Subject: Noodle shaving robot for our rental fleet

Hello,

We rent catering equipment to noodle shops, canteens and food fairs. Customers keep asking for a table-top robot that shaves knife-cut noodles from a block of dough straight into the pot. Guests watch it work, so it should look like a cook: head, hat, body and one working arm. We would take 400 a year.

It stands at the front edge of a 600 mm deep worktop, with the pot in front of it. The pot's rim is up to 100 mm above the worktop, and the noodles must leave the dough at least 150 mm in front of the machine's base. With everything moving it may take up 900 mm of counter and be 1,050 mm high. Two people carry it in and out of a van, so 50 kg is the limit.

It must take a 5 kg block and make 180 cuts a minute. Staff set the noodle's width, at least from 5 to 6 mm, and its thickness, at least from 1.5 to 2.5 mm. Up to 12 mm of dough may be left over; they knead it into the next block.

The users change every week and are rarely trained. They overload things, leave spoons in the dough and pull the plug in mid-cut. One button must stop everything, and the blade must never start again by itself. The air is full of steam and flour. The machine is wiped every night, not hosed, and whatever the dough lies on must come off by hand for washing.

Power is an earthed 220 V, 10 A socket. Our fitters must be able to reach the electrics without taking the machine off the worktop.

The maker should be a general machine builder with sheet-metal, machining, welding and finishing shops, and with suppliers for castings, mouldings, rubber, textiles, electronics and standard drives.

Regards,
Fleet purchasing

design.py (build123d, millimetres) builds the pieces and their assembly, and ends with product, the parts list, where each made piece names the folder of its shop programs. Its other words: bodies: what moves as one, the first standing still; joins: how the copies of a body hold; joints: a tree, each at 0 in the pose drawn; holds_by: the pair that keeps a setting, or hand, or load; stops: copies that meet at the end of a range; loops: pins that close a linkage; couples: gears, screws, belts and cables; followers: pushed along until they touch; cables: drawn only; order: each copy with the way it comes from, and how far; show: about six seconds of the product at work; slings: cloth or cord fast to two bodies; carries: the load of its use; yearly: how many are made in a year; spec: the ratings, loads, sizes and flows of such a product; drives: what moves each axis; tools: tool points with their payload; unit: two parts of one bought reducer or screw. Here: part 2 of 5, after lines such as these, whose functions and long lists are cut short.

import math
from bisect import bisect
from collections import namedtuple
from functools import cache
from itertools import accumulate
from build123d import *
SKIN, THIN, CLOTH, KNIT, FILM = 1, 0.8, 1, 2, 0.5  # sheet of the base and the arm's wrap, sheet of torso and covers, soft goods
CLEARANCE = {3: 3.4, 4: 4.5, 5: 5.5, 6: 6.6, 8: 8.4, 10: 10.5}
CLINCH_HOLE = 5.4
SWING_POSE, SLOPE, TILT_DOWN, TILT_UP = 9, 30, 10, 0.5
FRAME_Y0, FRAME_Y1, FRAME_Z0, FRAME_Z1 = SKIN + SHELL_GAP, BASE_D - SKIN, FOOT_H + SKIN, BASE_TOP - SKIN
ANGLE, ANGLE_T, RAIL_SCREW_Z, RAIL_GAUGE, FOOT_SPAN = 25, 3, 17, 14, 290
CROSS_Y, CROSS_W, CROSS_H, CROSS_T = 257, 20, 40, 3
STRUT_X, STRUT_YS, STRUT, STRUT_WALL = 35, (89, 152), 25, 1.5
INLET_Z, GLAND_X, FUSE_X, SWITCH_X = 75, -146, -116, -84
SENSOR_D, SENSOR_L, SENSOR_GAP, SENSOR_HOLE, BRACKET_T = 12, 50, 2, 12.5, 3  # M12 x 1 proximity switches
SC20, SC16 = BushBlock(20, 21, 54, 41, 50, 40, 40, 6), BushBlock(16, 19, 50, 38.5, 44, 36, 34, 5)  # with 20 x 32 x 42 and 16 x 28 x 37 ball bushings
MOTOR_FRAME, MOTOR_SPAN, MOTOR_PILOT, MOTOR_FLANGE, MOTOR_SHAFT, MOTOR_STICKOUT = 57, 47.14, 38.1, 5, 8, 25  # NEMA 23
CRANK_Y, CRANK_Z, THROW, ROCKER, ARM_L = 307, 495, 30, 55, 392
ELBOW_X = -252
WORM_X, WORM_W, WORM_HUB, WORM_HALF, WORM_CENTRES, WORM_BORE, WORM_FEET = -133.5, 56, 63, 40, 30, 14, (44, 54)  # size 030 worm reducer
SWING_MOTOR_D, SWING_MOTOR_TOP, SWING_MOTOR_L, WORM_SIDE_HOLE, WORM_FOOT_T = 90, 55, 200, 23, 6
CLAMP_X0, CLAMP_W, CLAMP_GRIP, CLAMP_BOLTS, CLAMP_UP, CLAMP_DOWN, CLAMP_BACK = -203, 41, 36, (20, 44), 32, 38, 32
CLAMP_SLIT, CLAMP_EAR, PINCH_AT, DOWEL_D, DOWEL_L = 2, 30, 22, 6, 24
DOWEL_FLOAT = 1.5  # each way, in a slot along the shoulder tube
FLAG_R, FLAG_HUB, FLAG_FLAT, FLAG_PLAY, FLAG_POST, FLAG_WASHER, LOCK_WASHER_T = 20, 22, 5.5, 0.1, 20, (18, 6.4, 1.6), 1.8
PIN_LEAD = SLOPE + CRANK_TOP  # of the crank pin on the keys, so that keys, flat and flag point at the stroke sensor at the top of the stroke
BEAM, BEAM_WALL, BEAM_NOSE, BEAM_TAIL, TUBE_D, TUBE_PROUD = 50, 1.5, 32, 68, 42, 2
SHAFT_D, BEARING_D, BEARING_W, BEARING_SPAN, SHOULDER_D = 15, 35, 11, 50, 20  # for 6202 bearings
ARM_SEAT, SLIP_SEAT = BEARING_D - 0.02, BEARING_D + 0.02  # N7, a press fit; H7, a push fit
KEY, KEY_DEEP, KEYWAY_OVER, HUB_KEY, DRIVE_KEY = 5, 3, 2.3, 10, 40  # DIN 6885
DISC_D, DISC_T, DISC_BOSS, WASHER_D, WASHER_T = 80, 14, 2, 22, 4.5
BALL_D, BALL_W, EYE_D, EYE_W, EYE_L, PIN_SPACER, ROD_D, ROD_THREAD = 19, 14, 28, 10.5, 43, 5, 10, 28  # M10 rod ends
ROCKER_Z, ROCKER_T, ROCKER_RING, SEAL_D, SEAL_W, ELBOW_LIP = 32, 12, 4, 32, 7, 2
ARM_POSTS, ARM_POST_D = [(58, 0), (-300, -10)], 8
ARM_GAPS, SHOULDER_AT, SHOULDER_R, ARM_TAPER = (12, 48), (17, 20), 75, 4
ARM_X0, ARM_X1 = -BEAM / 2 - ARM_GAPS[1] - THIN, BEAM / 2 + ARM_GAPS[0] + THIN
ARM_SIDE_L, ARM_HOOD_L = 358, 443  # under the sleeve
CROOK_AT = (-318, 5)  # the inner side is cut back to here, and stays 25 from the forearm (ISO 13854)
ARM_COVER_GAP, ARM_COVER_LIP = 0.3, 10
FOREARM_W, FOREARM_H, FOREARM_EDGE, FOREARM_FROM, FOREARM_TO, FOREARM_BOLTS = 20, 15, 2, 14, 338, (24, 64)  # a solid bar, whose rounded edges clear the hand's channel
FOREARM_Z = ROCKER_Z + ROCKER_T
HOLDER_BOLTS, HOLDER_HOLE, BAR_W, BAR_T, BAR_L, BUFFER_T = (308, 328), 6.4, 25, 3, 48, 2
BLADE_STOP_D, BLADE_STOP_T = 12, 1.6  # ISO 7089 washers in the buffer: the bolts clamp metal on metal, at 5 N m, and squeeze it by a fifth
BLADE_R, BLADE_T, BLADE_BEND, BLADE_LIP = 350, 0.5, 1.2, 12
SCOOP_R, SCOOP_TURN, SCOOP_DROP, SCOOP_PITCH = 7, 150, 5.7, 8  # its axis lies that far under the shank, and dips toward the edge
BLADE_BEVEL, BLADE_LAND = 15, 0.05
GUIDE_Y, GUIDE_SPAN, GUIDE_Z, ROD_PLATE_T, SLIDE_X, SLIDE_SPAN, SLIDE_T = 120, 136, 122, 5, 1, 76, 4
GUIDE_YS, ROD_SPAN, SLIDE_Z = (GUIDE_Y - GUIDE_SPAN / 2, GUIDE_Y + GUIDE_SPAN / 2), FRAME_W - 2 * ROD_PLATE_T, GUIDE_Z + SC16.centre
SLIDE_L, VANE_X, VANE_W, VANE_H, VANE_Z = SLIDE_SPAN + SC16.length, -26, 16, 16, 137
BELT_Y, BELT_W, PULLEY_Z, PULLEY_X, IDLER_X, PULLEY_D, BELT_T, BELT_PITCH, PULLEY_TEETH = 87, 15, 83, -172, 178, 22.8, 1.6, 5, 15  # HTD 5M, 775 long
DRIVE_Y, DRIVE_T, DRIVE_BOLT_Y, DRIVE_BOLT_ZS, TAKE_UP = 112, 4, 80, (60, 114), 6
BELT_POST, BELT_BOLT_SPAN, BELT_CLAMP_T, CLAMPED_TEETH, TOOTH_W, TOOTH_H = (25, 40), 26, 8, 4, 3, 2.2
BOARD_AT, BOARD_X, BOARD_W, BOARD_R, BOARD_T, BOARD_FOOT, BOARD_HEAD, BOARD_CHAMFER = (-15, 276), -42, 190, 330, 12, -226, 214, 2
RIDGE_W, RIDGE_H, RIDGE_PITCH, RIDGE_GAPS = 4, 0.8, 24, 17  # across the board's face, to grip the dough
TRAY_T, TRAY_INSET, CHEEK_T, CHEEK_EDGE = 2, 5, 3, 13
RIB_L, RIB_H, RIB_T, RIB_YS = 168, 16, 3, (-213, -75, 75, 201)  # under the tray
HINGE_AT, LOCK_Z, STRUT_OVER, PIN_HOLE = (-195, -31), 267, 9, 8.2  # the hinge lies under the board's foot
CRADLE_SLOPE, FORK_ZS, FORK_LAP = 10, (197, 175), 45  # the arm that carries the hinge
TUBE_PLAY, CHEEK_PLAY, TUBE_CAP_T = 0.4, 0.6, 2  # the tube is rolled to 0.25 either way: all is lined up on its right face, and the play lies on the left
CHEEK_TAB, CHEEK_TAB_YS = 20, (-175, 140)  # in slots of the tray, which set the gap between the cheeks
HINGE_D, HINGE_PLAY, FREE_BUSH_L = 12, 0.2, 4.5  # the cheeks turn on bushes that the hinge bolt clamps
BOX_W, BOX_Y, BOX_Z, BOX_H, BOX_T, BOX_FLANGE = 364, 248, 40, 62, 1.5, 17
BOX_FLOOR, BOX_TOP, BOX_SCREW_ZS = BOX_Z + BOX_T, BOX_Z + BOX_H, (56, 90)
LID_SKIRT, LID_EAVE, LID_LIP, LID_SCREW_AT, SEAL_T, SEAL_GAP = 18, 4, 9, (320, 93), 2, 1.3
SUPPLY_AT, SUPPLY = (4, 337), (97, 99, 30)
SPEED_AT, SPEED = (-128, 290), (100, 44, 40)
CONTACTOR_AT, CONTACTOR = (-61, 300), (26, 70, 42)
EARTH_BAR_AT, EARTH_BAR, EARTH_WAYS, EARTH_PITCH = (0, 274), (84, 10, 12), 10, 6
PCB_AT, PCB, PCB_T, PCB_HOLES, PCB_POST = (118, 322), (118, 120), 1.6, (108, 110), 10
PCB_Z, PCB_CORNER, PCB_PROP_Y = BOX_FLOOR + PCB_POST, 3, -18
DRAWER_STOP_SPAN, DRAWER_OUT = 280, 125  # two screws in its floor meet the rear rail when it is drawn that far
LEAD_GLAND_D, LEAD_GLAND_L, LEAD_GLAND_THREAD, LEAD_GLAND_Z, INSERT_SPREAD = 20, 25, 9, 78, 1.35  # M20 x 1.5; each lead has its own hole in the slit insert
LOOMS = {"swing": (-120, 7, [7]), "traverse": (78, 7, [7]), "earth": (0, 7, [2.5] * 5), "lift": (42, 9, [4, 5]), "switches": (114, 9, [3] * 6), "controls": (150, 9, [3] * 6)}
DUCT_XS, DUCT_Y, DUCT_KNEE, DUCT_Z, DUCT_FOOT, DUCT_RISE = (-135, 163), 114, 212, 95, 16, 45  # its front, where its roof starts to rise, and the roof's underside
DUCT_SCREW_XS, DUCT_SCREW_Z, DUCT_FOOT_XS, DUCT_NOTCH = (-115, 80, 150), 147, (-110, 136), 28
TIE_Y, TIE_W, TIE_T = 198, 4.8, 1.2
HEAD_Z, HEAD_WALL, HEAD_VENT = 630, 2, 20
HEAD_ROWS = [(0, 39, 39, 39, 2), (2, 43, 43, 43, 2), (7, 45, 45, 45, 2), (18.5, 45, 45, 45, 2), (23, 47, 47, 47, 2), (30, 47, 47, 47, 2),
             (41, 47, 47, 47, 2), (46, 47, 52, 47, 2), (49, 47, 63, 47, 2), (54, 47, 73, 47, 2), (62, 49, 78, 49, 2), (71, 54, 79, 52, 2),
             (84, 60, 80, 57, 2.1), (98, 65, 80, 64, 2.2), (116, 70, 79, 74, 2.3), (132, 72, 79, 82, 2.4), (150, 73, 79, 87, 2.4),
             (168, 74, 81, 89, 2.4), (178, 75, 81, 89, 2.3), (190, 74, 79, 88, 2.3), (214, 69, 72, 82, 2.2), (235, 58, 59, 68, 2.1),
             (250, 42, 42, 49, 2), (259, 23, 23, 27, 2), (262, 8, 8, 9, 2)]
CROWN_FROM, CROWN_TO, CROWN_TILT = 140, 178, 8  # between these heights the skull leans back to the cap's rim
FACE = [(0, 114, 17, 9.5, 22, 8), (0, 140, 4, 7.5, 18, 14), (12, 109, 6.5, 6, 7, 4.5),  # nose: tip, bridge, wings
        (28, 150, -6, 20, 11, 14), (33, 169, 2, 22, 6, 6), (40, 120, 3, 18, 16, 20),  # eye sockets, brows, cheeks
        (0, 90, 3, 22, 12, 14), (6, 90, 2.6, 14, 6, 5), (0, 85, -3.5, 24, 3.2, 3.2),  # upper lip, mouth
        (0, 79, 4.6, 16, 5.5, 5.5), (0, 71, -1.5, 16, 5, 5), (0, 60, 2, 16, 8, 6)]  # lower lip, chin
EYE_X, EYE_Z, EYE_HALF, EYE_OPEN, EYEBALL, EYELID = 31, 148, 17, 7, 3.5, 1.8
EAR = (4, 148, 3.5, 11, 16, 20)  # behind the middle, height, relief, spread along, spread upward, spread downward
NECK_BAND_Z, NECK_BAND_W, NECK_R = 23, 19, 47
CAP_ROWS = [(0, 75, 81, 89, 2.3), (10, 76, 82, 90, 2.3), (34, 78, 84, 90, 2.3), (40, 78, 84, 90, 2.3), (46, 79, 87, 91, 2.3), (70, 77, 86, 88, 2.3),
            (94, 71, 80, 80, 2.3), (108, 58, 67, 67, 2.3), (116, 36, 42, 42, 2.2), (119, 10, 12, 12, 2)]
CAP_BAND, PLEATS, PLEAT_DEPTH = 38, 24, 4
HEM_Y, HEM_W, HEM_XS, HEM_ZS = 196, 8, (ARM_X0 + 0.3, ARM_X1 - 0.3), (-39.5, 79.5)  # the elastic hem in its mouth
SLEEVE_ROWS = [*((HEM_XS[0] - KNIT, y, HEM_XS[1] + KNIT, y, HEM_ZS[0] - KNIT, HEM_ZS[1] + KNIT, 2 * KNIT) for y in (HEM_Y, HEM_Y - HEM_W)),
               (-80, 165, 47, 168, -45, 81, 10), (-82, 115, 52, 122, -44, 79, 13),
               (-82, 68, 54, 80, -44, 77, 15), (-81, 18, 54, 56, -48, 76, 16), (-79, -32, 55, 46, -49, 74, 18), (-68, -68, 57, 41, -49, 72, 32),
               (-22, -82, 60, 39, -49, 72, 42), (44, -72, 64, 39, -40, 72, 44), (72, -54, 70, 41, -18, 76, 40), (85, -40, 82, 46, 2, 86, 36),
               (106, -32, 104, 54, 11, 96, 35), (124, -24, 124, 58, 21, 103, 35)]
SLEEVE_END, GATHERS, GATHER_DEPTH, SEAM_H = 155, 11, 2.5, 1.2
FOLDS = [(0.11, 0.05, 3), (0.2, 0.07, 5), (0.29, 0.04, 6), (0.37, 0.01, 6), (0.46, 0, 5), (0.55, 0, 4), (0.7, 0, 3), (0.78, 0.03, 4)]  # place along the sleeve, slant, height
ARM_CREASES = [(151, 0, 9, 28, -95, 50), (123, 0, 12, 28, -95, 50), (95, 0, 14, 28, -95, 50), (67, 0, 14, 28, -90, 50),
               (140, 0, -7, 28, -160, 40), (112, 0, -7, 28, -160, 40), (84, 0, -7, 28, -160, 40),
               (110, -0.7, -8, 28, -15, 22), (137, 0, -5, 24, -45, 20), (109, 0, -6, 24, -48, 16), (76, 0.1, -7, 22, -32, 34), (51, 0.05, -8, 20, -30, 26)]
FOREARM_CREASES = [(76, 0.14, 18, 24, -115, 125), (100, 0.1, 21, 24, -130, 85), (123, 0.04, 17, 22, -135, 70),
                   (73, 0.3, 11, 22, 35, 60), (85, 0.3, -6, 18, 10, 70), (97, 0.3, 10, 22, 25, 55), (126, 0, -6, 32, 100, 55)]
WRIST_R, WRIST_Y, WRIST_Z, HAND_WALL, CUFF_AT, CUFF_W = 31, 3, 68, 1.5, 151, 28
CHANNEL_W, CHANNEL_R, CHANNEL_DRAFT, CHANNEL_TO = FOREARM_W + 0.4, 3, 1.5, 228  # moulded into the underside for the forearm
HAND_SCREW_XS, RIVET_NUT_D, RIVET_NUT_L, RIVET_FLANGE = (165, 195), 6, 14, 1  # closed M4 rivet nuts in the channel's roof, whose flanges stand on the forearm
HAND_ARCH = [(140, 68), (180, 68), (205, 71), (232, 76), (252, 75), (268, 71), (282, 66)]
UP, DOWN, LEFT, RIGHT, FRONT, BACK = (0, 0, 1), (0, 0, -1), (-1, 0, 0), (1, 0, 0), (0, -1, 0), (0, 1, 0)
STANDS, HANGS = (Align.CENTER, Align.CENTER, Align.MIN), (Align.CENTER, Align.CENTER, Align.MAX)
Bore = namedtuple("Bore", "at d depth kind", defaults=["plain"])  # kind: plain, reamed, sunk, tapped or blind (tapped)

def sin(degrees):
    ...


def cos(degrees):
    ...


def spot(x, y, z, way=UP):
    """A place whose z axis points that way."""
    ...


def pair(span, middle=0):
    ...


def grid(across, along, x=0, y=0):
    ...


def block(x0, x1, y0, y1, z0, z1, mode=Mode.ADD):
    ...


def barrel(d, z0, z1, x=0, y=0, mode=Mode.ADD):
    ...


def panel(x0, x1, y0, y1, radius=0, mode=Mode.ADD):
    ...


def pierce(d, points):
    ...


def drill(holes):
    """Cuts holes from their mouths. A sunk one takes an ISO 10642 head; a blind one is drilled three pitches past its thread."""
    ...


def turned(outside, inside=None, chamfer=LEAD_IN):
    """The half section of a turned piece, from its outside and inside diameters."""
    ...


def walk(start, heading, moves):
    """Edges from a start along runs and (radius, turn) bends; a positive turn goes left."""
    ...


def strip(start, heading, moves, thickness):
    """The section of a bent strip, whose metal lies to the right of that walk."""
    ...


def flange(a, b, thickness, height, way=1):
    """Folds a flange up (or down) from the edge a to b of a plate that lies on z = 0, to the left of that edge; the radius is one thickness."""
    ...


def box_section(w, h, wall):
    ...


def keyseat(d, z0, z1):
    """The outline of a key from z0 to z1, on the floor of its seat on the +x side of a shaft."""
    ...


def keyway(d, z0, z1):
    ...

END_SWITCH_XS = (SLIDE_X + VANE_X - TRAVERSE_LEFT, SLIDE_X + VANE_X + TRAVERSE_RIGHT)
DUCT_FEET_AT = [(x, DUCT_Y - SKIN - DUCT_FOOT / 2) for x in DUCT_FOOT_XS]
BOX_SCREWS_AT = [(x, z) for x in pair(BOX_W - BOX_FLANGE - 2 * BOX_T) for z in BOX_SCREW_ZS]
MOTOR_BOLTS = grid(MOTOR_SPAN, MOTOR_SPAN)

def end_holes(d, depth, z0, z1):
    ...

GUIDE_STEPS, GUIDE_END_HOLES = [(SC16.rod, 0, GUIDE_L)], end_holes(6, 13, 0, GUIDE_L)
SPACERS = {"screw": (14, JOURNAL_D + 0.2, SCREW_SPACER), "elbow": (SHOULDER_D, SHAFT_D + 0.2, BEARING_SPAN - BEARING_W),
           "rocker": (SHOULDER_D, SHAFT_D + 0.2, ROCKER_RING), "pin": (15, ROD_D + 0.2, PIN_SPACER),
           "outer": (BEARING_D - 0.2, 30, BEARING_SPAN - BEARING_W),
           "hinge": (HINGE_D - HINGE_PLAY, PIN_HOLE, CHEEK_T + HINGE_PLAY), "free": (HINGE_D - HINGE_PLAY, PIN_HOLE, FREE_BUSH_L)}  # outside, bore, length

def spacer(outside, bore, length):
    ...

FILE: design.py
WORM_SIDE_HOLES = [(WORM_SIDE_HOLE, z) for z in pair(2 * WORM_SIDE_HOLE)]


def make_stroke_plate():
    with BuildPart() as part:
        with BuildSketch():
            panel(*pair(24, FLAG_R), *pair(2 * WORM_SIDE_HOLE + 16), 5)
            pierce(SENSOR_HOLE, [(FLAG_R, 0)])
            pierce(CLEARANCE[6], WORM_SIDE_HOLES)
        extrude(amount=BRACKET_T)
    return part.part


# ---------------------------------------------------------------- upper arm: from the crank's axis, y up the slope

TUBE_X0 = -BEAM / 2 - TUBE_PROUD
TUBE_L = CLAMP_X0 + CLAMP_GRIP - ELBOW_X - TUBE_X0
TUBE_OUT, TUBE_IN = [(TUBE_D - 0.04, 0, TUBE_L)], [(ARM_SEAT, 0, BEARING_W), (32, BEARING_W, TUBE_L)]
DOWEL_AT = TUBE_L - CLAMP_GRIP + PINCH_AT
UPPER_BEARING_Z = ROCKER_Z - ROCKER_RING - BEARING_W
LOWER_BEARING_Z = UPPER_BEARING_Z - BEARING_SPAN
SEAL_Z = LOWER_BEARING_Z - ELBOW_LIP - SEAL_W
ELBOW_OUT = [(TUBE_D - 0.04, SEAL_Z, ROCKER_Z - 1)]
ELBOW_IN = [(SEAL_D, SEAL_Z, SEAL_Z + SEAL_W), (28, SEAL_Z + SEAL_W, LOWER_BEARING_Z), (ARM_SEAT, LOWER_BEARING_Z, LOWER_BEARING_Z + BEARING_W),
            (SLIP_SEAT, LOWER_BEARING_Z + BEARING_W, ROCKER_Z - 1)]
ELBOW_GROOVE = (37, UPPER_BEARING_Z + BEARING_W, 1.6)  # diameter, height, width: DIN 472
BEAM_HOLES = [Bore(spot(BEAM / 2, y, z, RIGHT), ARM_POST_D + 0.1, BEAM) for y, z in ARM_POSTS]
ARM_POST_L = BEAM + sum(ARM_GAPS)
ARM_POST_STEPS, ARM_POST_HOLES = [(ARM_POST_D, 0, ARM_POST_L)], end_holes(4, 9, 0, ARM_POST_L)
HUB_FLOAT = 0.2  # a shaft ends this short of its hub's face, so that the end screw clamps the hub
ELBOW_FLOAT = 1  # the same at the elbow, where the rocker's rolled plate, the spacers and the bearings stray by 0.8 together
DISC_L = DISC_BOSS + DISC_T
DISC_OUT, DISC_IN = [(SHOULDER_D + 1, 0, DISC_BOSS), (DISC_D, DISC_BOSS, DISC_L)], [(SHAFT_D, 0, DISC_L - WASHER_T), (WASHER_D + 2, DISC_L - WASHER_T, DISC_L)]
DISC_HOLES = [Bore(Rot(0, 0, -PIN_LEAD) * spot(-THROW, 0, DISC_L), ROD_D, DISC_T, "tapped")]
CRANK_END = TUBE_X0 - DISC_L + WASHER_T + HUB_FLOAT
WORM_X0, WORM_X1 = pair(WORM_HUB, WORM_X - ELBOW_X)
FLAG_END = WORM_X1 + BRACKET_T - HUB_FLOAT
CRANK_SHAFT = [(SHAFT_D, CRANK_END, TUBE_X0 + BEARING_W), (SHOULDER_D - 1, TUBE_X0 + BEARING_W, WORM_X0), (WORM_BORE, WORM_X0, FLAG_END)]
CRANK_SHAFT_HOLES, FLAG_FLAT_AT = end_holes(6, 14, CRANK_END, FLAG_END), WORM_X1 - 1
CRANK_KEY_AT, DRIVE_KEY_AT = TUBE_X0 - 1 - HUB_KEY, WORM_X - ELBOW_X - DRIVE_KEY / 2
CRANK_SEATS = [(SHAFT_D, CRANK_END - KEY, CRANK_KEY_AT + HUB_KEY + KEY / 2), (WORM_BORE, DRIVE_KEY_AT, DRIVE_KEY_AT + DRIVE_KEY)]
ELBOW_SHAFT = [(SHOULDER_D, SEAL_Z - 1, LOWER_BEARING_Z), (SHAFT_D, LOWER_BEARING_Z, FOREARM_Z - ELBOW_FLOAT)]  # 15 k6
ELBOW_SHAFT_HOLES = [Bore(spot(0, 0, FOREARM_Z - ELBOW_FLOAT), 6, 14, "blind")]
ELBOW_KEY_AT = ROCKER_Z + 1
ELBOW_SEATS = [(SHAFT_D, ELBOW_KEY_AT - KEY / 2, FOREARM_Z + KEY)]
WASHER_HOLES = [Bore(spot(0, 0, WASHER_T), 6, WASHER_T, "sunk")]
ROCKER_HOLES = [Bore(spot(0, 0, ROCKER_T), SHAFT_D, ROCKER_T, "reamed"), Bore(spot(-ROCKER, 0, ROCKER_T), ROD_D, ROCKER_T, "tapped"),
                *(Bore(spot(x, 0, ROCKER_T), 6, ROCKER_T, "tapped") for x in FOREARM_BOLTS)]
CRANK_BALL_X, ROCKER_BALL_Z = TUBE_X0 - DISC_L - PIN_SPACER - BALL_W / 2, ROCKER_Z - PIN_SPACER - BALL_W / 2
ROD_CENTRES = round(math.hypot(ARM_L, ROCKER_BALL_Z), 1)
ROD_ENGAGED = 18
ROD_L = ROD_CENTRES - 2 * (EYE_L - ROD_ENGAGED)
SHEATH_D, SHEATH_WALL, SHEATH_L = 13, 1.4, ROD_CENTRES - 2 * (EYE_L + 5)


def make_arm_beam():
    with BuildPart() as part:
        extrude(Plane.XZ.offset(-BEAM_TAIL) * box_section(BEAM, BEAM, BEAM_WALL), amount=BEAM_TAIL + ARM_L + BEAM_NOSE)
        drill([Bore(spot(BEAM / 2, 0, 0, RIGHT), TUBE_D, BEAM), Bore(spot(0, -ARM_L, BEAM / 2), TUBE_D, BEAM), *BEAM_HOLES])
    return part.part


def make_arm_post():
    """Runs through the beam and carries both sides of the housing."""
    with BuildPart() as part:
        revolve(turned(ARM_POST_STEPS), Axis.Z)
        drill(ARM_POST_HOLES)
    return part.part


def dowel_slot():
    """Its outline on the tube's axis, looking along x."""
    with BuildSketch(Plane.YZ) as sketch:
        with Locations((0, DOWEL_AT)):
            SlotCenterToCenter(2 * DOWEL_FLOAT, DOWEL_D, rotation=90)
    return sketch.sketch


def make_shoulder_tube():
    """The dowel in its slot sets only the arm's slope. The reducer places the crank shaft along its axis, and the tube follows, so their bearings carry no thrust."""
    with BuildPart() as part:
        revolve(turned(TUBE_OUT, TUBE_IN), Axis.Z)
        extrude(Rot(0, 0, -SLOPE) * dowel_slot(), amount=TUBE_D / 2, mode=Mode.SUBTRACT)
    return part.part


def make_elbow_housing():
    with BuildPart() as part:
        revolve(turned(ELBOW_OUT, ELBOW_IN), Axis.Z)
        d, z, width = ELBOW_GROOVE
        barrel(d, z, z + width, mode=Mode.SUBTRACT)
    return part.part


def keyed_shaft(steps, holes, seats):
    with BuildPart() as part:
        revolve(turned(steps), Axis.Z)
        drill(holes)
        for seat in seats:
            extrude(keyseat(*seat), amount=KEY, mode=Mode.SUBTRACT)
    return part.part


def make_crank_shaft():
    """The flat on its end lies in line with the keys and clocks the stroke flag."""
    with BuildPart() as part:
        add(keyed_shaft(CRANK_SHAFT, CRANK_SHAFT_HOLES, CRANK_SEATS))
        block(FLAG_FLAT, WORM_BORE, *pair(WORM_BORE), FLAG_FLAT_AT, FLAG_END, Mode.SUBTRACT)
    return part.part


def make_elbow_shaft():
    return keyed_shaft(ELBOW_SHAFT, ELBOW_SHAFT_HOLES, ELBOW_SEATS)


def make_crank_disc():
    with BuildPart() as part:
        revolve(turned(DISC_OUT, DISC_IN), Axis.Z)
        keyway(SHAFT_D, 0, DISC_L)
        drill(DISC_HOLES)
    return part.part


@cache
def make_end_washer():
    with BuildPart() as part:
        revolve(turned([(WASHER_D, 0, WASHER_T)]), Axis.Z)
        drill(WASHER_HOLES)
    return part.part


def make_pull_rod():
    with BuildPart() as part:
        revolve(turned([(ROD_D, 0, ROD_L)], chamfer=1), Axis.Z)
    return part.part


def make_rod_sheath():
    with BuildPart() as part:
        with BuildSketch():
            Circle(SHEATH_D / 2)
            Circle(SHEATH_D / 2 - SHEATH_WALL, mode=Mode.SUBTRACT)
        extrude(amount=SHEATH_L)
    return part.part


def make_rocker():
    with BuildPart() as part:
        with BuildSketch() as sketch:
            tail, nose = ROCKER + 12, FOREARM_BOLTS[1] + 10
            Polygon((-tail, -12), (0, -18), (nose, -10), (nose, 10), (0, 18), (-tail, 12), align=None)
            fillet(sketch.vertices(), 8)
        extrude(amount=ROCKER_T)
        drill(ROCKER_HOLES)
        keyway(SHAFT_D, 0, ROCKER_T)
    return part.part


def arm_walk(radius, top_run):
    """Start, heading and moves from the elbow along the top, round the shoulder and back underneath."""
    start = Vector(SHOULDER_AT) + Vector(-sin(ARM_TAPER), cos(ARM_TAPER)) * radius - Vector(cos(ARM_TAPER), sin(ARM_TAPER)) * top_run
    return start, ARM_TAPER, [top_run, (radius, -180 - 2 * ARM_TAPER), ARM_SIDE_L]


def make_arm_wrap():
    with BuildPart() as part:
        extrude(strip(*arm_walk(SHOULDER_R, ARM_HOOD_L), SKIN), amount=ARM_X1 - ARM_X0, dir=UP)
    return part.part


def arm_side(gap, top_run):
    """A side's blank, that far inside the wrap, and the edges of its outline."""
    edges = walk(*arm_walk(SHOULDER_R - SKIN - gap, top_run))
    with BuildSketch() as sketch:
        make_face([*edges, Edge.make_line(edges[-1] @ 1, edges[0] @ 0)])
        pierce(CLEARANCE[4], ARM_POSTS)
    return sketch.sketch, edges


def make_arm_inner_side():
    with BuildPart() as part:
        with BuildSketch():
            add(arm_side(0, ARM_SIDE_L)[0])
            pierce(TUBE_D + 2, [(0, 0)])
            panel(-ARM_L, CROOK_AT[0], CROOK_AT[1], 2 * SHOULDER_R, 12, Mode.SUBTRACT)
        extrude(amount=THIN, dir=UP)
    return part.part


def make_arm_cover():
    """Its two lips carry the free edge of the wrap; it runs on past the elbow and guards the rocker and the rod end."""
    blank, edges = arm_side(ARM_COVER_GAP, ARM_HOOD_L)
    nose, heel = edges[0] @ 0, edges[-1] @ 1
    lips = [(run @ 0.97, run @ 0.03, run % 0, (run % 0).cross(Vector(UP)) * 2 * THIN) for run in edges[::2]]
    with BuildPart() as part:
        with BuildSketch():
            add(blank)
            Polygon(nose, (nose.X, 0), (-ARM_L, -BEAM / 2), heel, align=None)
            for a, b, along, inset in lips:
                Polygon(a + along + inset, a + along - inset, b - along - inset, b - along + inset, align=None, mode=Mode.SUBTRACT)
        extrude(amount=THIN, dir=UP)
        for a, b, along, inset in lips:
            flange(a + inset, b + inset, THIN, ARM_COVER_LIP)
    return part.part


# ---------------------------------------------------------------- forearm and blade: from the elbow's axis

FOREARM_HOLES = [Bore(spot(x, 0, FOREARM_H / 2), CLEARANCE[d], FOREARM_H) for d, xs in ((6, FOREARM_BOLTS + HOLDER_BOLTS), (4, HAND_SCREW_XS)) for x in xs]
BLADE_Z = FOREARM_Z - BLADE_STOP_T
HOLDER_X0 = FOREARM_TO - BAR_L
FLANK_X, FLANK_Z = BLADE_R - SCOOP_R, -BLADE_BEND - BLADE_T
SCOOP = Location((BLADE_R, 0, -SCOOP_DROP), (SCOOP_PITCH, 0, 0))  # on its axis, which is y
EDGE_R = SCOOP_R + BLADE_T - BLADE_LAND
BEVEL = [(EDGE_R, -BAR_W / 2), (EDGE_R - BLADE_T, BLADE_T * cos(BLADE_BEVEL) / sin(BLADE_BEVEL) - BAR_W / 2)]  # radius, and place along that axis


def make_forearm():
    with BuildPart() as part:
        with BuildSketch(Plane.YZ.offset(FOREARM_FROM)):
            RectangleRounded(FOREARM_W, FOREARM_H, FOREARM_EDGE)
        extrude(amount=FOREARM_TO - FOREARM_FROM)
        drill(FOREARM_HOLES)
    return part.part


def holder_holes(d=HOLDER_HOLE):
    with BuildSketch() as sketch:
        with Locations(*((x, 0) for x in HOLDER_BOLTS)):
            Circle(d / 2)
    return sketch.sketch


def make_blade_bar():
    with BuildPart() as part:
        with BuildSketch():
            panel(HOLDER_X0, FOREARM_TO, *pair(BAR_W), 2)
            add(holder_holes(), mode=Mode.SUBTRACT)
        extrude(amount=BAR_T)
    return part.part


def make_blade_buffer():
    with BuildPart() as part:
        with BuildSketch():
            panel(HOLDER_X0, FOREARM_TO, *pair(FOREARM_W), 2)
            add(holder_holes(BLADE_STOP_D), mode=Mode.SUBTRACT)
        extrude(amount=BUFFER_T)
    return part.part


def blade_blank():
    heel, toe = ((SCOOP * Pos(0, y, 0)).position for y in (BAR_W / 2, -BAR_W / 2))
    with BuildPart() as part:
        extrude(Plane.XZ * strip((HOLDER_X0, 0), 0, [FLANK_X + FLANK_Z - HOLDER_X0, (-FLANK_Z, -90)], BLADE_T), amount=BAR_W / 2, both=True)
        with BuildSketch(Plane.YZ.offset(FLANK_X)):
            Polygon((toe.Y, toe.Z), (heel.Y, heel.Z), (BAR_W / 2, FLANK_Z), (-BAR_W / 2, FLANK_Z), align=None)
        extrude(amount=-BLADE_T)
        extrude(SCOOP * (Plane.XZ * strip((-SCOOP_R, 0), -90, [(SCOOP_R, SCOOP_TURN), BLADE_LIP], BLADE_T)), amount=BAR_W / 2, both=True)
        extrude(holder_holes(), amount=-BLADE_T, mode=Mode.SUBTRACT)
    return part.part


def make_blade():
    """A gouge, bevelled inside and pitched edge down: the edge is its lowest point, and its inside is a ramp that throws the noodle.
    Its heel stands 3.5 higher, above the thickest layer, and goes back up the groove that was just cut."""
    with BuildPart() as part:
        add(blade_blank())
        with BuildSketch(Plane(SCOOP)):
            Polygon(*BEVEL, *((0, y) for _, y in BEVEL[::-1]), align=None)
        revolve(axis=Axis(SCOOP.position, Plane(SCOOP).y_dir), mode=Mode.SUBTRACT)
    return part.part


# ---------------------------------------------------------------- traverse

SLIDE_BLOCKS_AT = grid(SLIDE_SPAN, GUIDE_SPAN)
SLIDE_SCREWS_AT = [p for x, y in SLIDE_BLOCKS_AT for p in grid(SC16.along, SC16.across, x, y)]
SLIDE_HALF = (GUIDE_SPAN + SC16.width) / 2
VANE_Y = SLIDE_HALF + 4
BELT_TOP = PULLEY_Z + PULLEY_D / 2 + BELT_T
BELT_POST_H = SLIDE_Z - BELT_TOP
BELT_POST_HOLES = [Bore(spot(0, y, BELT_POST_H), CLEARANCE[5], BELT_POST_H) for y in pair(BELT_BOLT_SPAN)]
BELT_CLAMP_HOLES = [Bore(spot(0, y, BELT_CLAMP_T), 5, BELT_CLAMP_T, "tapped") for y in pair(BELT_BOLT_SPAN)]
TOOTH_XS = [(k - (CLAMPED_TEETH - 1) / 2) * BELT_PITCH for k in range(CLAMPED_TEETH)]
STRUT_BOLT_ZS = [FORK_ZS[:1], (FORK_ZS[1], LOCK_Z)]
STRUT_LS = [zs[-1] + STRUT_OVER - SLIDE_Z for zs in STRUT_BOLT_ZS]
STRUT_HOLES = [[Bore(spot(STRUT / 2, 0, z - SLIDE_Z, RIGHT), PIN_HOLE, STRUT) for z in zs] for zs in STRUT_BOLT_ZS]
DRIVE_FLANGE = DRIVE_Y - DRIVE_BOLT_Y + 10
MOTOR_WALL, IDLER_WALL = -ROD_SPAN / 2 - PULLEY_X, ROD_SPAN / 2 - IDLER_X  # from each pulley to its rod plate
DRIVE_YS = (DRIVE_BOLT_ZS[0] - 12 - PULLEY_Z, DRIVE_BOLT_ZS[1] + 9 - PULLEY_Z)
MOTOR_BRACKET_HOLES = [*(Bore(spot(MOTOR_WALL, z - PULLEY_Z, DRIVE_Y - DRIVE_BOLT_Y, LEFT), CLEARANCE[6], DRIVE_T) for z in DRIVE_BOLT_ZS),
                       *(Bore(spot(x, y, 0, DOWN), 5, DRIVE_T, "tapped") for x, y in MOTOR_BOLTS)]
IDLER_BRACKET_HOLES = [Bore(spot(IDLER_WALL, z - PULLEY_Z, DRIVE_Y - DRIVE_BOLT_Y, RIGHT), CLEARANCE[6], DRIVE_T) for z in DRIVE_BOLT_ZS]


@cache
def make_guide_rod():
    with BuildPart() as part:
        revolve(turned(GUIDE_STEPS), Axis.Z)
        drill(GUIDE_END_HOLES)
    return part.part


def make_slide_plate():
    """The struts are welded into its square holes, against their right edges: so they stand in line, and are open below."""
    with BuildPart() as part:
        with BuildSketch():
            panel(*pair(SLIDE_L + 4), -SLIDE_HALF - 2, VANE_Y, 3)
            pierce(CLEARANCE[5], [*SLIDE_SCREWS_AT, *((0, y) for y in pair(BELT_BOLT_SPAN, BELT_Y - GUIDE_Y))])
            panel(-52, -12, -38, 38, 8, Mode.SUBTRACT)
            with Locations(*((STRUT_X - TUBE_PLAY / 2 - SLIDE_X, y - GUIDE_Y) for y in STRUT_YS)):
                RectangleRounded(STRUT + TUBE_PLAY, STRUT + TUBE_PLAY, 2, mode=Mode.SUBTRACT)
        extrude(amount=SLIDE_T)
        flange((VANE_X + VANE_W / 2, VANE_Y), (VANE_X - VANE_W / 2, VANE_Y), SLIDE_T, VANE_H + 2 * SLIDE_T, -1)  # vane for the end switches
    return part.part


def strut(k):
    with BuildPart() as part:
        extrude(box_section(STRUT, STRUT, STRUT_WALL), amount=STRUT_LS[k])
        drill(STRUT_HOLES[k])
    return part.part


def make_front_strut():
    return strut(0)


def make_rear_strut():
    return strut(1)


def make_belt_post():
    with BuildPart() as part:
        Box(*BELT_POST, BELT_POST_H, align=STANDS)
        drill(BELT_POST_HOLES)
    return part.part


def make_belt_clamp():
    """Its grooves take the teeth of the HTD 5M belt."""
    with BuildPart() as part:
        Box(*BELT_POST, BELT_CLAMP_T, align=STANDS)
        with BuildSketch(Plane.XY.offset(BELT_CLAMP_T)), Locations(*((x, 0) for x in TOOTH_XS)):
            SlotCenterToCenter(BELT_W, TOOTH_W, rotation=90)
        extrude(amount=-TOOTH_H, mode=Mode.SUBTRACT)
        drill(BELT_CLAMP_HOLES)
    return part.part


def make_motor_bracket():
    """From the pulley's axis, on the motor's face."""
    root = MOTOR_WALL + 2 * DRIVE_T
    with BuildPart() as part:
        with BuildSketch():
            panel(root, MOTOR_FRAME / 2 + 4, *DRIVE_YS)
            pierce(MOTOR_PILOT + 0.4, [(0, 0)])
        extrude(amount=DRIVE_T)
        flange((root, DRIVE_YS[1]), (root, DRIVE_YS[0]), DRIVE_T, DRIVE_FLANGE)
        drill(MOTOR_BRACKET_HOLES)
    return part.part


def make_idler_bracket():
    """From the idler's axis; its slot sets the belt's tension."""
    root = IDLER_WALL - 2 * DRIVE_T
    with BuildPart() as part:
        with BuildSketch():
            Polygon((root, DRIVE_YS[0]), (root, DRIVE_YS[1]), (-22, 14), (-22, -14), align=None)
            SlotCenterToCenter(2 * TAKE_UP, CLEARANCE[8], mode=Mode.SUBTRACT)
        extrude(amount=DRIVE_T)
        flange((root, DRIVE_YS[0]), (root, DRIVE_YS[1]), DRIVE_T, DRIVE_FLANGE)
        drill(IDLER_BRACKET_HOLES)
    return part.part


# ---------------------------------------------------------------- dough board and cradle: y up the slope, the board's face at z = 0

def on_board(y, z):
    """A point of the side view, in the board's own y and z."""
    dy, dz = y - BOARD_AT[0], z - BOARD_AT[1]
    return dy * cos(SLOPE) + dz * sin(SLOPE), dz * cos(SLOPE) - dy * sin(SLOPE)


def board_edge(x, y):
    """The point at y on the curved edge that passes through (x, 0)."""
    return Vector(x - BOARD_R + math.sqrt(BOARD_R ** 2 - y ** 2), y)


def crescent(inset=0):
    left, right, foot, head = BOARD_X + inset, BOARD_X + BOARD_W - inset, BOARD_FOOT + inset, BOARD_HEAD - inset
    with BuildSketch() as sketch:
        with BuildLine():
            outer = ThreePointArc(*(board_edge(right, y) for y in (foot, 0, head)))
            inner = ThreePointArc(*(board_edge(left, y) for y in (head, 0, foot)))
            Line(outer @ 1, inner @ 0)
            Line(inner @ 1, outer @ 0)
        make_face()
        fillet(sketch.vertices(), BOARD_CHAMFER + 1)
    return sketch.sketch


def edge_lip(x, y, length, off):
    """The ends of a straight lip beside a curved edge at y, that far to its right."""
    out = (board_edge(x, y) - Vector(x - BOARD_R, 0)).normalized()
    middle, along = board_edge(x, y) + out * off, Vector(-out.Y, out.X) * math.copysign(length / 2, off or 1)
    return middle - along, middle + along


CLIP = edge_lip(BOARD_X, 188, 44, -1.5)
LIPS = [((-124, BOARD_FOOT), (-93, BOARD_FOOT)), ((14, BOARD_FOOT), (54, BOARD_FOOT)), ((25, BOARD_HEAD + 0.5), (-10, BOARD_HEAD + 0.5)),
        edge_lip(BOARD_X + BOARD_W, -186, 80, 0), edge_lip(BOARD_X + BOARD_W, 150, 30, 0), CLIP]  # inner faces
CLIP_OUT = (CLIP[1] - CLIP[0]).normalized().cross(Vector(UP))
CLIP_HOLES = [Bore(Plane((CLIP[0] + CLIP[1]) / 2 + CLIP_OUT * TRAY_T + Vector(0, 0, TRAY_T + BOARD_T / 2 + 0.5), x_dir=CLIP[1] - CLIP[0], z_dir=CLIP_OUT).location, CLEARANCE[4], TRAY_T)]
TRAY_RIM, TRAY_SPINE, TRAY_RIB, TRAY_Z = 20, 42, 14, -BOARD_T - TRAY_T
BOARD = Location((0, *BOARD_AT), (SLOPE, 0, 0))
HINGE = (BOARD * Pos(STRUT_X, *HINGE_AT)).position
CHEEK_HOLES = [Bore(spot(*HINGE_AT, CHEEK_T), HINGE_D, CHEEK_T)]
TUBE_LEFT, TUBE_RIGHT = pair(STRUT, STRUT_X)
FORK_XS, CHEEK_XS = (TUBE_LEFT - CHEEK_T, TUBE_RIGHT), (TUBE_LEFT - CHEEK_PLAY - CHEEK_T, TUBE_RIGHT)  # their left faces
CRADLE_L = math.floor((STRUT_YS[0] - STRUT / 2 * (1 + sin(CRADLE_SLOPE)) - HINGE.Y) / cos(CRADLE_SLOPE)) - 1 - TUBE_CAP_T  # from the hinge to just short of the front strut
LAP_BOLT = CRADLE_L - FORK_LAP / 2
CRADLE_HOLES = [*(Bore(spot(STRUT / 2, 0, z, RIGHT), PIN_HOLE, STRUT) for z in (0, LAP_BOLT)), Bore(spot(0, STRUT / 2, 5 - STRUT_OVER, BACK), 4, STRUT_WALL)]  # the last vents and drains it
FORK_BOLTS = [*zip(STRUT_YS, FORK_ZS), (HINGE.Y + LAP_BOLT * cos(CRADLE_SLOPE), HINGE.Z + LAP_BOLT * sin(CRADLE_SLOPE))]
FORK_HOLES = [Bore(spot(y - HINGE.Y, z - HINGE.Z, CHEEK_T), PIN_HOLE, CHEEK_T) for y, z in FORK_BOLTS]


def make_dough_board():
    with BuildPart() as part:
        extrude(crescent(), amount=BOARD_T, dir=DOWN)
        chamfer(part.faces().sort_by(Axis.Z)[0].edges(), BOARD_CHAMFER)  # clears the bends of the tray
        with BuildSketch(), Locations((0, -RIDGE_PITCH / 2)), GridLocations(0, RIDGE_PITCH, 1, RIDGE_GAPS):  # milled away between the ridges
            Rectangle(2 * BOARD_R, RIDGE_PITCH - RIDGE_W)
        extrude(amount=-RIDGE_H, mode=Mode.SUBTRACT)
    return part.part


def tray_windows():
    with BuildSketch() as sketch:
        add(crescent(TRAY_RIM))
        panel(*pair(TRAY_SPINE, STRUT_X), BOARD_FOOT, BOARD_HEAD, mode=Mode.SUBTRACT)
        for y in RIB_YS[1:-1]:
            panel(-BOARD_R, BOARD_R, *pair(TRAY_RIB, y), mode=Mode.SUBTRACT)
        offset(amount=-6, kind=Kind.INTERSECTION)
        offset(amount=6)
    return sketch.sketch


def make_tray():
    lips = [(Vector(a), Vector(b), (Vector(b) - Vector(a)).normalized().cross(Vector(DOWN))) for a, b in LIPS]
    with BuildPart() as part:
        with BuildSketch():
            add(crescent(TRAY_INSET))
            for a, b, inward in lips:
                Polygon(a + inward * TRAY_T, b + inward * TRAY_T, b + inward * 2 * TRAY_INSET, a + inward * 2 * TRAY_INSET, align=None)
            add(tray_windows(), mode=Mode.SUBTRACT)
            with Locations(*((x + CHEEK_T / 2, y) for x in CHEEK_XS for y in CHEEK_TAB_YS)):
                Rectangle(CHEEK_T + 0.1, CHEEK_TAB + 0.2, mode=Mode.SUBTRACT)
        extrude(amount=TRAY_T)
        for a, b, inward in lips:
            flange(a + inward * TRAY_T, b + inward * TRAY_T, TRAY_T, TRAY_T + BOARD_T)
        drill(CLIP_HOLES)
    return part.part


def make_tray_rib():
    """Carries the board out to both its edges."""
    with BuildPart() as part:
        with BuildSketch() as sketch:
            panel(*pair(RIB_L), -RIB_H, 0)
            chamfer(sketch.vertices().group_by(Axis.Y)[0], RIB_H - 4)
        extrude(amount=RIB_T)
    return part.part

@cache
def make_cheek():
    """Lies between the end ribs and is notched for the other two. Its slot lets the board's head down, away from the blade.
    The lobe round the slot is springy: some 200 N of the wing nut's 2000 close the play to the strut."""
    hinge = Vector(HINGE_AT)
    reach = Vector(on_board(STRUT_YS[1], LOCK_Z)) - hinge
    foot, head, deep = RIB_YS[0] + RIB_T / 2, RIB_YS[-1] - RIB_T / 2, hinge.Y - CHEEK_EDGE
    low, middle, high = (hinge + reach.rotate(Axis.Z, turn) for turn in (-TILT_UP, 0, TILT_DOWN))
    with BuildPart() as part:
        with BuildSketch() as sketch:
            Polygon((foot, TRAY_Z), (foot, TRAY_Z - RIB_H), (hinge.X - 8, deep), (RIB_YS[2] - 30, deep), low + (-CHEEK_EDGE, -10), low + (CHEEK_EDGE, -CHEEK_EDGE),
                    (head, TRAY_Z - RIB_H), (head, TRAY_Z), align=None)
            fillet(sketch.vertices().filter_by(lambda v: v.Y < deep + 1), 5)
            SlotArc(Edge.make_three_point_arc(low, middle, high), CLEARANCE[8], mode=Mode.SUBTRACT)
            for y in RIB_YS[1:-1]:
                panel(*pair(RIB_T + 0.2, y), TRAY_Z - RIB_H, TRAY_Z, mode=Mode.SUBTRACT)
            for y in CHEEK_TAB_YS:
                panel(*pair(CHEEK_TAB, y), TRAY_Z, -BOARD_T - 0.2)
        extrude(amount=CHEEK_T)
        drill(CHEEK_HOLES)
    return part.part


def make_hinge_bush():
    """Holds the right cheek between the cradle arm and the washer, with running play whatever the tube's width."""
    return spacer(*SPACERS["hinge"])


def make_free_bush():
    """The left cheek finds its own place along it."""
    return spacer(*SPACERS["free"])


def make_cradle_arm():
    """From the hinge, along z to the front strut."""
    with BuildPart() as part:
        extrude(Plane.XY.offset(-STRUT_OVER) * box_section(STRUT, STRUT, STRUT_WALL), amount=STRUT_OVER + CRADLE_L)
        drill(CRADLE_HOLES)
    return part.part


def make_fork_plate():
    """From the hinge. The right one is welded to the cradle arm; the left one is only bolted on, so the fork closes on the struts whatever their width."""
    (front, rear), root = (Vector(hole.at.position.X, hole.at.position.Y) for hole in FORK_HOLES[:2]), Vector(CRADLE_L - FORK_LAP, 0).rotate(Axis.Z, CRADLE_SLOPE)
    up, on = Vector(0, STRUT / 2 - 2.5), Vector(STRUT / 2, 0)
    with BuildPart() as part:
        with BuildSketch() as sketch:
            Polygon(root - up, (front.X, rear.Y - up.Y), rear + on - up, rear + on + up, rear + up, front + on + up, front - on + up, root + up, align=None)
            fillet(sketch.vertices(), 4)
        extrude(amount=CHEEK_T)
        drill(FORK_HOLES)
    return part.part


# ---------------------------------------------------------------- control box
# All that carries 220 V in the base lies in this drawer. Six screws free the rear cover, and it slides out to its stops while the robot stands.
# Glands grip its leads, and ties hold them under the cable duct; the bights between the two are still slack at the stops.

LEAD_GLANDS = {name: spot(x, BOX_Y, LEAD_GLAND_Z, FRONT) for name, (x, _, _) in LOOMS.items()}
DRAWER_STOPS_AT = [(x, FRAME_Y1 - ANGLE_T - DRAWER_OUT - 2) for x in pair(DRAWER_STOP_SPAN)]
UNITS_AT = {"supply": SUPPLY_AT, "speed": SPEED_AT, "contactor": CONTACTOR_AT, "earth": EARTH_BAR_AT}
UNIT_HOLES = {"supply": [(0, y) for y in pair(55)], "speed": [(x, 0) for x in pair(80)], "contactor": [(0, y) for y in pair(56)], "earth": [(x, 0) for x in pair(72)]}
PCB_HOLES_AT = [*grid(*PCB_HOLES), *((x, PCB_PROP_Y) for x in pair(PCB_HOLES[0]))]
PCB_POSTS_AT = [(PCB_AT[0] + x, PCB_AT[1] + y) for x, y in PCB_HOLES_AT]
UNIT_SCREWS_AT = [*((x + dx, y + dy) for unit, (x, y) in UNITS_AT.items() for dx, dy in UNIT_HOLES[unit]), *PCB_POSTS_AT]
LID_W, LID_Y0, LID_Y1 = BOX_W + 2 * SKIN + 0.4, BOX_Y - LID_EAVE - SKIN, FRAME_Y1 - SEAL_GAP
LID_SCREWS = [spot(way * LID_W / 2, *LID_SCREW_AT, (way, 0, 0)) for way in (-1, 1)]
BOX, LID = Pos(0, 0, BOX_Z), Pos(0, 0, BOX_TOP)


def make_control_box():
    """A folded pan; the rear cover is its fourth wall."""
    (x0, x1), y0, y1 = pair(BOX_W - 4 * BOX_T), BOX_Y + 2 * BOX_T, FRAME_Y1 - 2 * BOX_T
    with BuildPart() as part:
        with BuildSketch():
            panel(x0, x1, y0, y1)
            panel(x0 + BOX_T, x1 - BOX_T, y1, FRAME_Y1)
            pierce(CLEARANCE[3], UNIT_SCREWS_AT)
            pierce(CLINCH_HOLE, DRAWER_STOPS_AT)
            with Locations(PCB_AT, (FUSE_X, 345)), GridLocations(12, 0, 6, 1):  # air inlet and drain
                SlotOverall(44, 3, rotation=90, mode=Mode.SUBTRACT)
        extrude(amount=BOX_T)
        flange((x0 + BOX_T, y0), (x1 - BOX_T, y0), BOX_T, BOX_H)
        flange((x1, y0 + BOX_T), (x1, y1), BOX_T, BOX_H - SKIN)
        flange((x0, y1), (x0, y0 + BOX_T), BOX_T, BOX_H - SKIN)
        with BuildSketch(Plane.XY.offset(3 * BOX_T)):
            add(strip((BOX_W / 2 - BOX_T, y1), 90, [(BOX_T, 90), BOX_FLANGE - 2 * BOX_T], BOX_T))
            mirror(about=Plane.YZ)
        extrude(amount=BOX_H - SKIN - 3 * BOX_T, dir=UP)
        drill([Bore(BOX.inverse() * at, LEAD_GLAND_D + 0.3, BOX_T) for at in LEAD_GLANDS.values()])
        drill([Bore(BOX.inverse() * at, CLINCH_HOLE, 2 * BOX_T) for at in (*LID_SCREWS, *(spot(x, FRAME_Y1, z, BACK) for x, z in BOX_SCREWS_AT))])
    return part.part


def make_box_lid():
    """Sheds water over the pan's front and sides; warm air leaves under its corners."""
    (x0, x1), y0, y1 = pair(LID_W - 4 * SKIN), LID_Y0 + 2 * SKIN, LID_Y1 - 2 * SKIN
    with BuildPart() as part:
        with BuildSketch():
            panel(x0, x1, y0, y1)
        extrude(amount=SKIN)
        flange((x0 + SKIN, y0), (x1 - SKIN, y0), SKIN, LID_LIP, -1)
        flange((x1 - SKIN, y1), (x0 + SKIN, y1), SKIN, LID_LIP)
        flange((x1, y0 + SKIN), (x1, y1 - SKIN), SKIN, LID_SKIRT, -1)
        flange((x0, y1 - SKIN), (x0, y0 + SKIN), SKIN, LID_SKIRT, -1)
        drill([Bore(LID.inverse() * at, CLEARANCE[4], SKIN) for at in LID_SCREWS])
    return part.part


def make_lid_seal():
    """Foam on the lid's rear lip; the rear cover squeezes it by a third."""
    with BuildPart() as part:
        with BuildSketch():
            panel(*pair(LID_W - 6 * SKIN), 2 * SKIN, LID_LIP)
        extrude(amount=SEAL_T)
    return part.part


def make_cable_duct():
    """Stands on the floor and is screwed to the cross rail. It roofs the leads' bights, and keeps them from the belt, the bushings and the vane."""
    back, top, knee = CROSS_Y - CROSS_T, DUCT_SCREW_Z + 6, math.tan(math.radians(DUCT_RISE / 2)) * 2 * SKIN
    slope = (back - DUCT_KNEE) / cos(DUCT_RISE)
    runs = [DUCT_FOOT, (SKIN, 90), DUCT_Z - FRAME_Z0 - 3 * SKIN, (2 * SKIN, -90), DUCT_KNEE - DUCT_Y - 2 * SKIN - knee, (SKIN, DUCT_RISE), slope - 2 * knee, (SKIN, 90 - DUCT_RISE),
            top - DUCT_Z - slope * sin(DUCT_RISE) - knee]
    with BuildPart() as part:
        extrude(Plane.YZ.offset(DUCT_XS[0]) * strip((DUCT_Y - SKIN - DUCT_FOOT, FRAME_Z0 + SKIN), 0, runs, SKIN), amount=DUCT_XS[1] - DUCT_XS[0], dir=RIGHT)
        with BuildSketch(Location((0, DUCT_KNEE, DUCT_Z), (DUCT_RISE, 0, 0))), Locations(*((x, slope) for x in END_SWITCH_XS)):  # round the travel switches
            RectangleRounded(DUCT_NOTCH, 1.5 * DUCT_NOTCH, 3)
        extrude(amount=DUCT_NOTCH / 2, both=True, mode=Mode.SUBTRACT)
        with BuildSketch(Plane.XY.offset(DUCT_Z)), Locations(*((side, TIE_Y) for x, d, _ in LOOMS.values() for side in pair(d + 2, x))):  # for the ties
            Rectangle(2, TIE_W + 0.4)
        extrude(amount=SKIN, mode=Mode.SUBTRACT)
        drill([*(Bore(spot(x, back, DUCT_SCREW_Z, BACK), CLEARANCE[4], SKIN) for x in DUCT_SCREW_XS), *(Bore(spot(x, y, FRAME_Z0, DOWN), CLINCH_HOLE, SKIN) for x, y in DUCT_FEET_AT)])
    return part.part


def leads(loom):
    """The diameter of each lead of a loom, and where it lies in the tied bundle: across, and up."""
    _, bundle, ds = LOOMS[loom]
    return [(d, Vector((bundle - d) / 2, 0).rotate(Axis.Z, 360 * k / len(ds))) for k, d in enumerate(ds)]


def make_control_board():
    with BuildPart() as part:
        with BuildSketch():
            RectangleRounded(*PCB, PCB_CORNER)
            pierce(3.2, PCB_HOLES_AT)
        extrude(amount=PCB_T)
    return part.part


# ---------------------------------------------------------------- head, hand and cloth

def fair(rows):
    """A function from 0..1 to a row on smooth curves through the rows, which never overshoot them."""
    steps = [math.dist(a, b) for a, b in zip(rows, rows[1:])]
    run = [0, *accumulate(steps)]
    rates = [[(v - u) / h for u, v in zip(a, b)] for a, b, h in zip(rows, rows[1:], steps)]
    slopes = [rates[0], *([2 * p * q / (p + q) if p * q > 0 else 0 for p, q in zip(a, b)] for a, b in zip(rates, rates[1:])), rates[-1]]

    def row(s):
        k = min(max(bisect(run, s * run[-1]) - 1, 0), len(steps) - 1)
        t, h = (s * run[-1] - run[k]) / steps[k], steps[k]
        return [(1 + 2 * t) * (1 - t) ** 2 * a + t * (1 - t) ** 2 * h * p + t * t * (3 - 2 * t) * b + t * t * (t - 1) * h * q
                for a, b, p, q in zip(rows[k], rows[k + 1], slopes[k], slopes[k + 1])]
    return row


def oval(angle, across, ahead, behind, fullness):
    """A point on an oval: across, and ahead where the angle is 0."""
    s, c = math.sin(angle), math.cos(angle)
    r = (abs(s / across) ** fullness + abs(c / (ahead if c > 0 else behind)) ** fullness) ** (-1 / fullness)
    return r * s, r * c


def swell(offset, before, after=None):
    return math.exp(-(offset / (before if offset > 0 or after is None else after)) ** 2)


def creased(creases, along, across, angle):
    """How deep the cloth is drawn in at that place."""
    return sum(depth * cos(180 * min(abs(along - place - slant * across) / width, 0.5)) ** 2 * swell(math.degrees(2) * sin((math.degrees(angle) - bearing) / 2), spread)
               for place, slant, depth, width, bearing, spread in creases)


def ramp(value, start, end):
    t = min(max((value - start) / (end - start), 0), 1)
    return t * t * (3 - 2 * t)


def evenly(count, start=0.0, end=1.0):
    return [start + (end - start) * k / count for k in range(count + 1)]


def sculpted(point, count, around, depth=0, closed=(True, True), panels=1, sewn=False):
    """A loft through evenly spaced sections of the surface point(s, angle), that depth further in. A closed end moves in by the depth too."""
    def under(s, a):
        normal = (point(s + 1e-4, a) - point(s - 1e-4, a)).cross(point(s, a + 1e-3) - point(s, a - 1e-3))
        return point(s, a) + normal.normalized() * depth

    def ring(s, angles):
        return [under(s, a) if depth else point(s, a) for a in angles]

    fine = [[point(s, a) for a in around[::len(around) // 10]] for s in evenly(2 * count)]
    run = [0, *accumulate(sum((p - q).length for p, q in zip(a, b)) for a, b in zip(fine, fine[1:]))]
    spots = [(min(bisect(run, d), 2 * count) - 1, d) for d in evenly(count, 0, run[-1])]
    rings = [ring((k + (d - run[k]) / (run[k + 1] - run[k])) / (2 * count), around[:-1]) for k, d in spots]
    for k, way, shut in ((0, 1, closed[0]), (-1, -1, closed[1])):
        a, b, c = (point(-k, t) for t in (0, 2, 4))
        inward = (b - a).cross(c - a).normalized() * way
        rings[k] = [p + inward * (depth * shut - (p - a).dot(inward)) for p in rings[k]]
    n = len(rings[0]) // panels

    def panel(r, k):
        if panels == 1:
            return Edge.make_spline(r, periodic=True, parameters=list(range(n + 1)))
        r = r + r
        if sewn:
            return Edge.make_spline(r[k:k + n + 1], parameters=list(range(n + 1)))
        return Edge.make_spline(r[k:k + n + 1], [(r[j + 1] - r[j - 1]) / 2 for j in (k, k + n)], parameters=list(range(n + 1)), scale=False)

    return Solid.make_loft([Wire([panel(r, k) for k in range(0, len(r), n)]) for r in rings])


def cloth(point, count, around, closed, panels=1):
    """One thickness of cloth over a surface; it is open at its start, and at its end unless closed."""
    inner, outer = (sculpted(point, count, around, depth, (False, closed), panels, sewn=True).faces() for depth in (0, -CLOTH))
    ends = [faces.filter_by(GeomType.PLANE).sort_by_distance(point(0, 0)) for faces in (inner, outer)]
    hems = [(o - i).face() for i, o in zip(*ends)]
    skins = [f for f in inner + outer if f.geom_type != GeomType.PLANE]
    return Solid(Shell(skins + ([hems[0], ends[0][1], ends[1][1]] if closed else hems)))


def head_form(depth=0):
    """The head as a solid, that depth under its skin."""
    row = fair(HEAD_ROWS)

    def point(s, angle):
        z, *shape = row(s)
        x, ahead = oval(angle, *shape)
        relief = sum(high * swell(x - side, wide) * swell(z - level, up, down) for off, level, high, wide, up, down in FACE for side in {off, -off})
        x += math.copysign(EAR[2], x) * swell(ahead + EAR[0], EAR[3]) * swell(z - EAR[1], *EAR[4:])
        across = (abs(x) - EYE_X) / EYE_HALF
        almond = abs(z - EYE_Z - across) - EYE_OPEN * (1 - across ** 2)  # distance beyond the edge of the lids
        relief += EYEBALL * swell(across, 0.9) * swell(z - EYE_Z, 10) - EYELID * ramp(almond, 1.5, -1.5)
        y = -ahead - relief * ramp(ahead, 0, 40)
        lean, rise = math.radians(CROWN_TILT) * ramp(z, CROWN_FROM, CROWN_TO), max(z - CROWN_TO, 0)
        return Vector(x, y * math.cos(lean) + rise * math.sin(lean), z - rise - y * math.sin(lean) + rise * math.cos(lean))

    around = [math.pi * t - 0.65 * math.sin(math.pi * t) for t in evenly(84, -1, 1)]
    return sculpted(point, 150, around, depth, panels=7)


def make_head():
    with BuildPart() as part:
        add(head_form())
        add(head_form(HEAD_WALL), mode=Mode.SUBTRACT)
        Cylinder(HEAD_VENT / 2, 4 * HEAD_WALL, mode=Mode.SUBTRACT)  # vent of the mould
    return part.part


def cap_point(s, angle, row=fair(CAP_ROWS)):
    z, *shape = row(s)
    x, ahead = oval(angle, *shape)
    pleat = 1 - PLEAT_DEPTH / shape[1] * ramp(z, CAP_BAND, CAP_BAND + 12) * ramp(shape[0], 30, 70) * math.sin(PLEATS * angle / 2) ** 2
    pleat += SEAM_H / shape[1] * swell(z - CAP_BAND, 3)  # seam of the band
    return Vector(x * pleat, -ahead * pleat, z)


CAP_GRID = 36, evenly(6 * PLEATS, -math.pi, math.pi)


def make_cap():
    with BuildPart() as part:
        add(cloth(cap_point, *CAP_GRID, closed=True))
    return part.part


def knitted_band(radius, width):
    with BuildPart() as part:
        with BuildSketch():
            Circle(radius + KNIT)
            Circle(radius, mode=Mode.SUBTRACT)
        extrude(amount=width)
    return part.part


def make_neck_band():
    return knitted_band(NECK_R, NECK_BAND_W)


def wrist_row(x):
    """The sleeve's row where it is sewn over the cuff."""
    radius = WRIST_R + KNIT
    outer, inner = pair(2 * radius / cos(SWING_POSE), (x * sin(SWING_POSE) + WRIST_Y) / cos(SWING_POSE))
    return x, outer, x, inner, WRIST_Z - radius, WRIST_Z + radius, radius


def sleeve_point(s, angle, row=fair([*SLEEVE_ROWS, *map(wrist_row, (SLEEVE_END - 12, SLEEVE_END - 6, SLEEVE_END))])):
    x0, y0, x1, y1, low, high, corner = row(s)
    across, half_w, half_h = Vector(x1 - x0, y1 - y0).normalized(), math.hypot(x1 - x0, y1 - y0) / 2, (high - low) / 2
    corner = min(corner, half_w, half_h)
    bend = angle + 0.17 * math.sin(4 * angle) * ramp(corner / half_h, 1, 0.3)
    a, b = -math.sin(bend) * half_w, math.cos(bend) * half_h
    near, far = 0.5, 1.5
    for _ in range(36):  # out along the ray to the rounded rectangle
        k = (near + far) / 2
        inside = math.hypot(max(abs(a * k) - half_w + corner, 0), max(abs(b * k) - half_h + corner, 0)) < corner
        near, far = (k, far) if inside else (near, k)
    side = a * k / half_w
    lift = sum(high * swell(s - place + slant * side, 0.02) for place, slant, high in FOLDS) * ramp(abs(side + 0.1), 0.9, 0.4) * ramp(b, 0, 20)
    lift += GATHER_DEPTH * math.sin(GATHERS * angle / 2) ** 2 * ramp(s, 0.8, 0.88) * ramp(s, 0.955, 0.92)
    lift += SEAM_H * swell(y0 - HEM_Y + 2 * HEM_W, 3)  # seam of the hem
    middle, ray = Vector(x0 + x1, y0 + y1, low + high) / 2, across * a + Vector(0, 0, b)
    smooth = middle + ray * k
    lift -= creased(ARM_CREASES, smooth.Y, smooth.X, angle) * ramp(s, 0.6, 0.5) + creased(FOREARM_CREASES, smooth.X, smooth.Y, angle)
    return smooth + ray.normalized() * lift


SLEEVE_GRID, SLEEVE_PANELS = (130, evenly(72, -math.pi, math.pi)), 4


def make_sleeve():
    with BuildPart() as part:
        add(cloth(sleeve_point, *SLEEVE_GRID, closed=False, panels=SLEEVE_PANELS))
    return part.part


def hem_walk():
    """Start, heading and moves round the upper arm, from the seam underneath."""
    across, high, corner = HEM_XS[1] - HEM_XS[0] - 2 * KNIT, HEM_ZS[1] - HEM_ZS[0] - 2 * KNIT, (KNIT, 90)
    return (HEM_XS[1] - KNIT - HEM_W, HEM_ZS[0]), 0, [HEM_W, corner, high, corner, across, corner, high, corner, across - HEM_W - 0.1]


def make_sleeve_hem():
    with BuildPart() as part:
        extrude(strip(*hem_walk(), KNIT), amount=HEM_W, dir=UP)
    return part.part


def hand_middle(x, curve=fair(HAND_ARCH)):
    """Height of the hand's widest line, where its mould parts."""
    return curve((x - HAND_ARCH[0][0]) / (HAND_ARCH[-1][0] - HAND_ARCH[0][0]))[1]


CHANNEL_ROOF = FOREARM_Z + FOREARM_H + RIVET_FLANGE
HAND_HOLES = [Bore(spot(x, 0, CHANNEL_ROOF, DOWN), RIVET_NUT_D, HAND_WALL) for x in HAND_SCREW_XS]


def hand_channel(depth):
    """The room for the forearm, and that depth round it."""
    with BuildPart() as part:
        with BuildSketch(Plane.YZ) as sketch:
            with Locations((0, CHANNEL_ROOF + depth)):
                Trapezoid(CHANNEL_W + 2 * (depth + WRIST_R * sin(CHANNEL_DRAFT)), WRIST_R, 90 - CHANNEL_DRAFT, align=(Align.CENTER, Align.MAX))
            fillet(sketch.vertices().group_by(Axis.Y)[-1], CHANNEL_R + depth)
        extrude(amount=CHANNEL_TO)
    return part.part
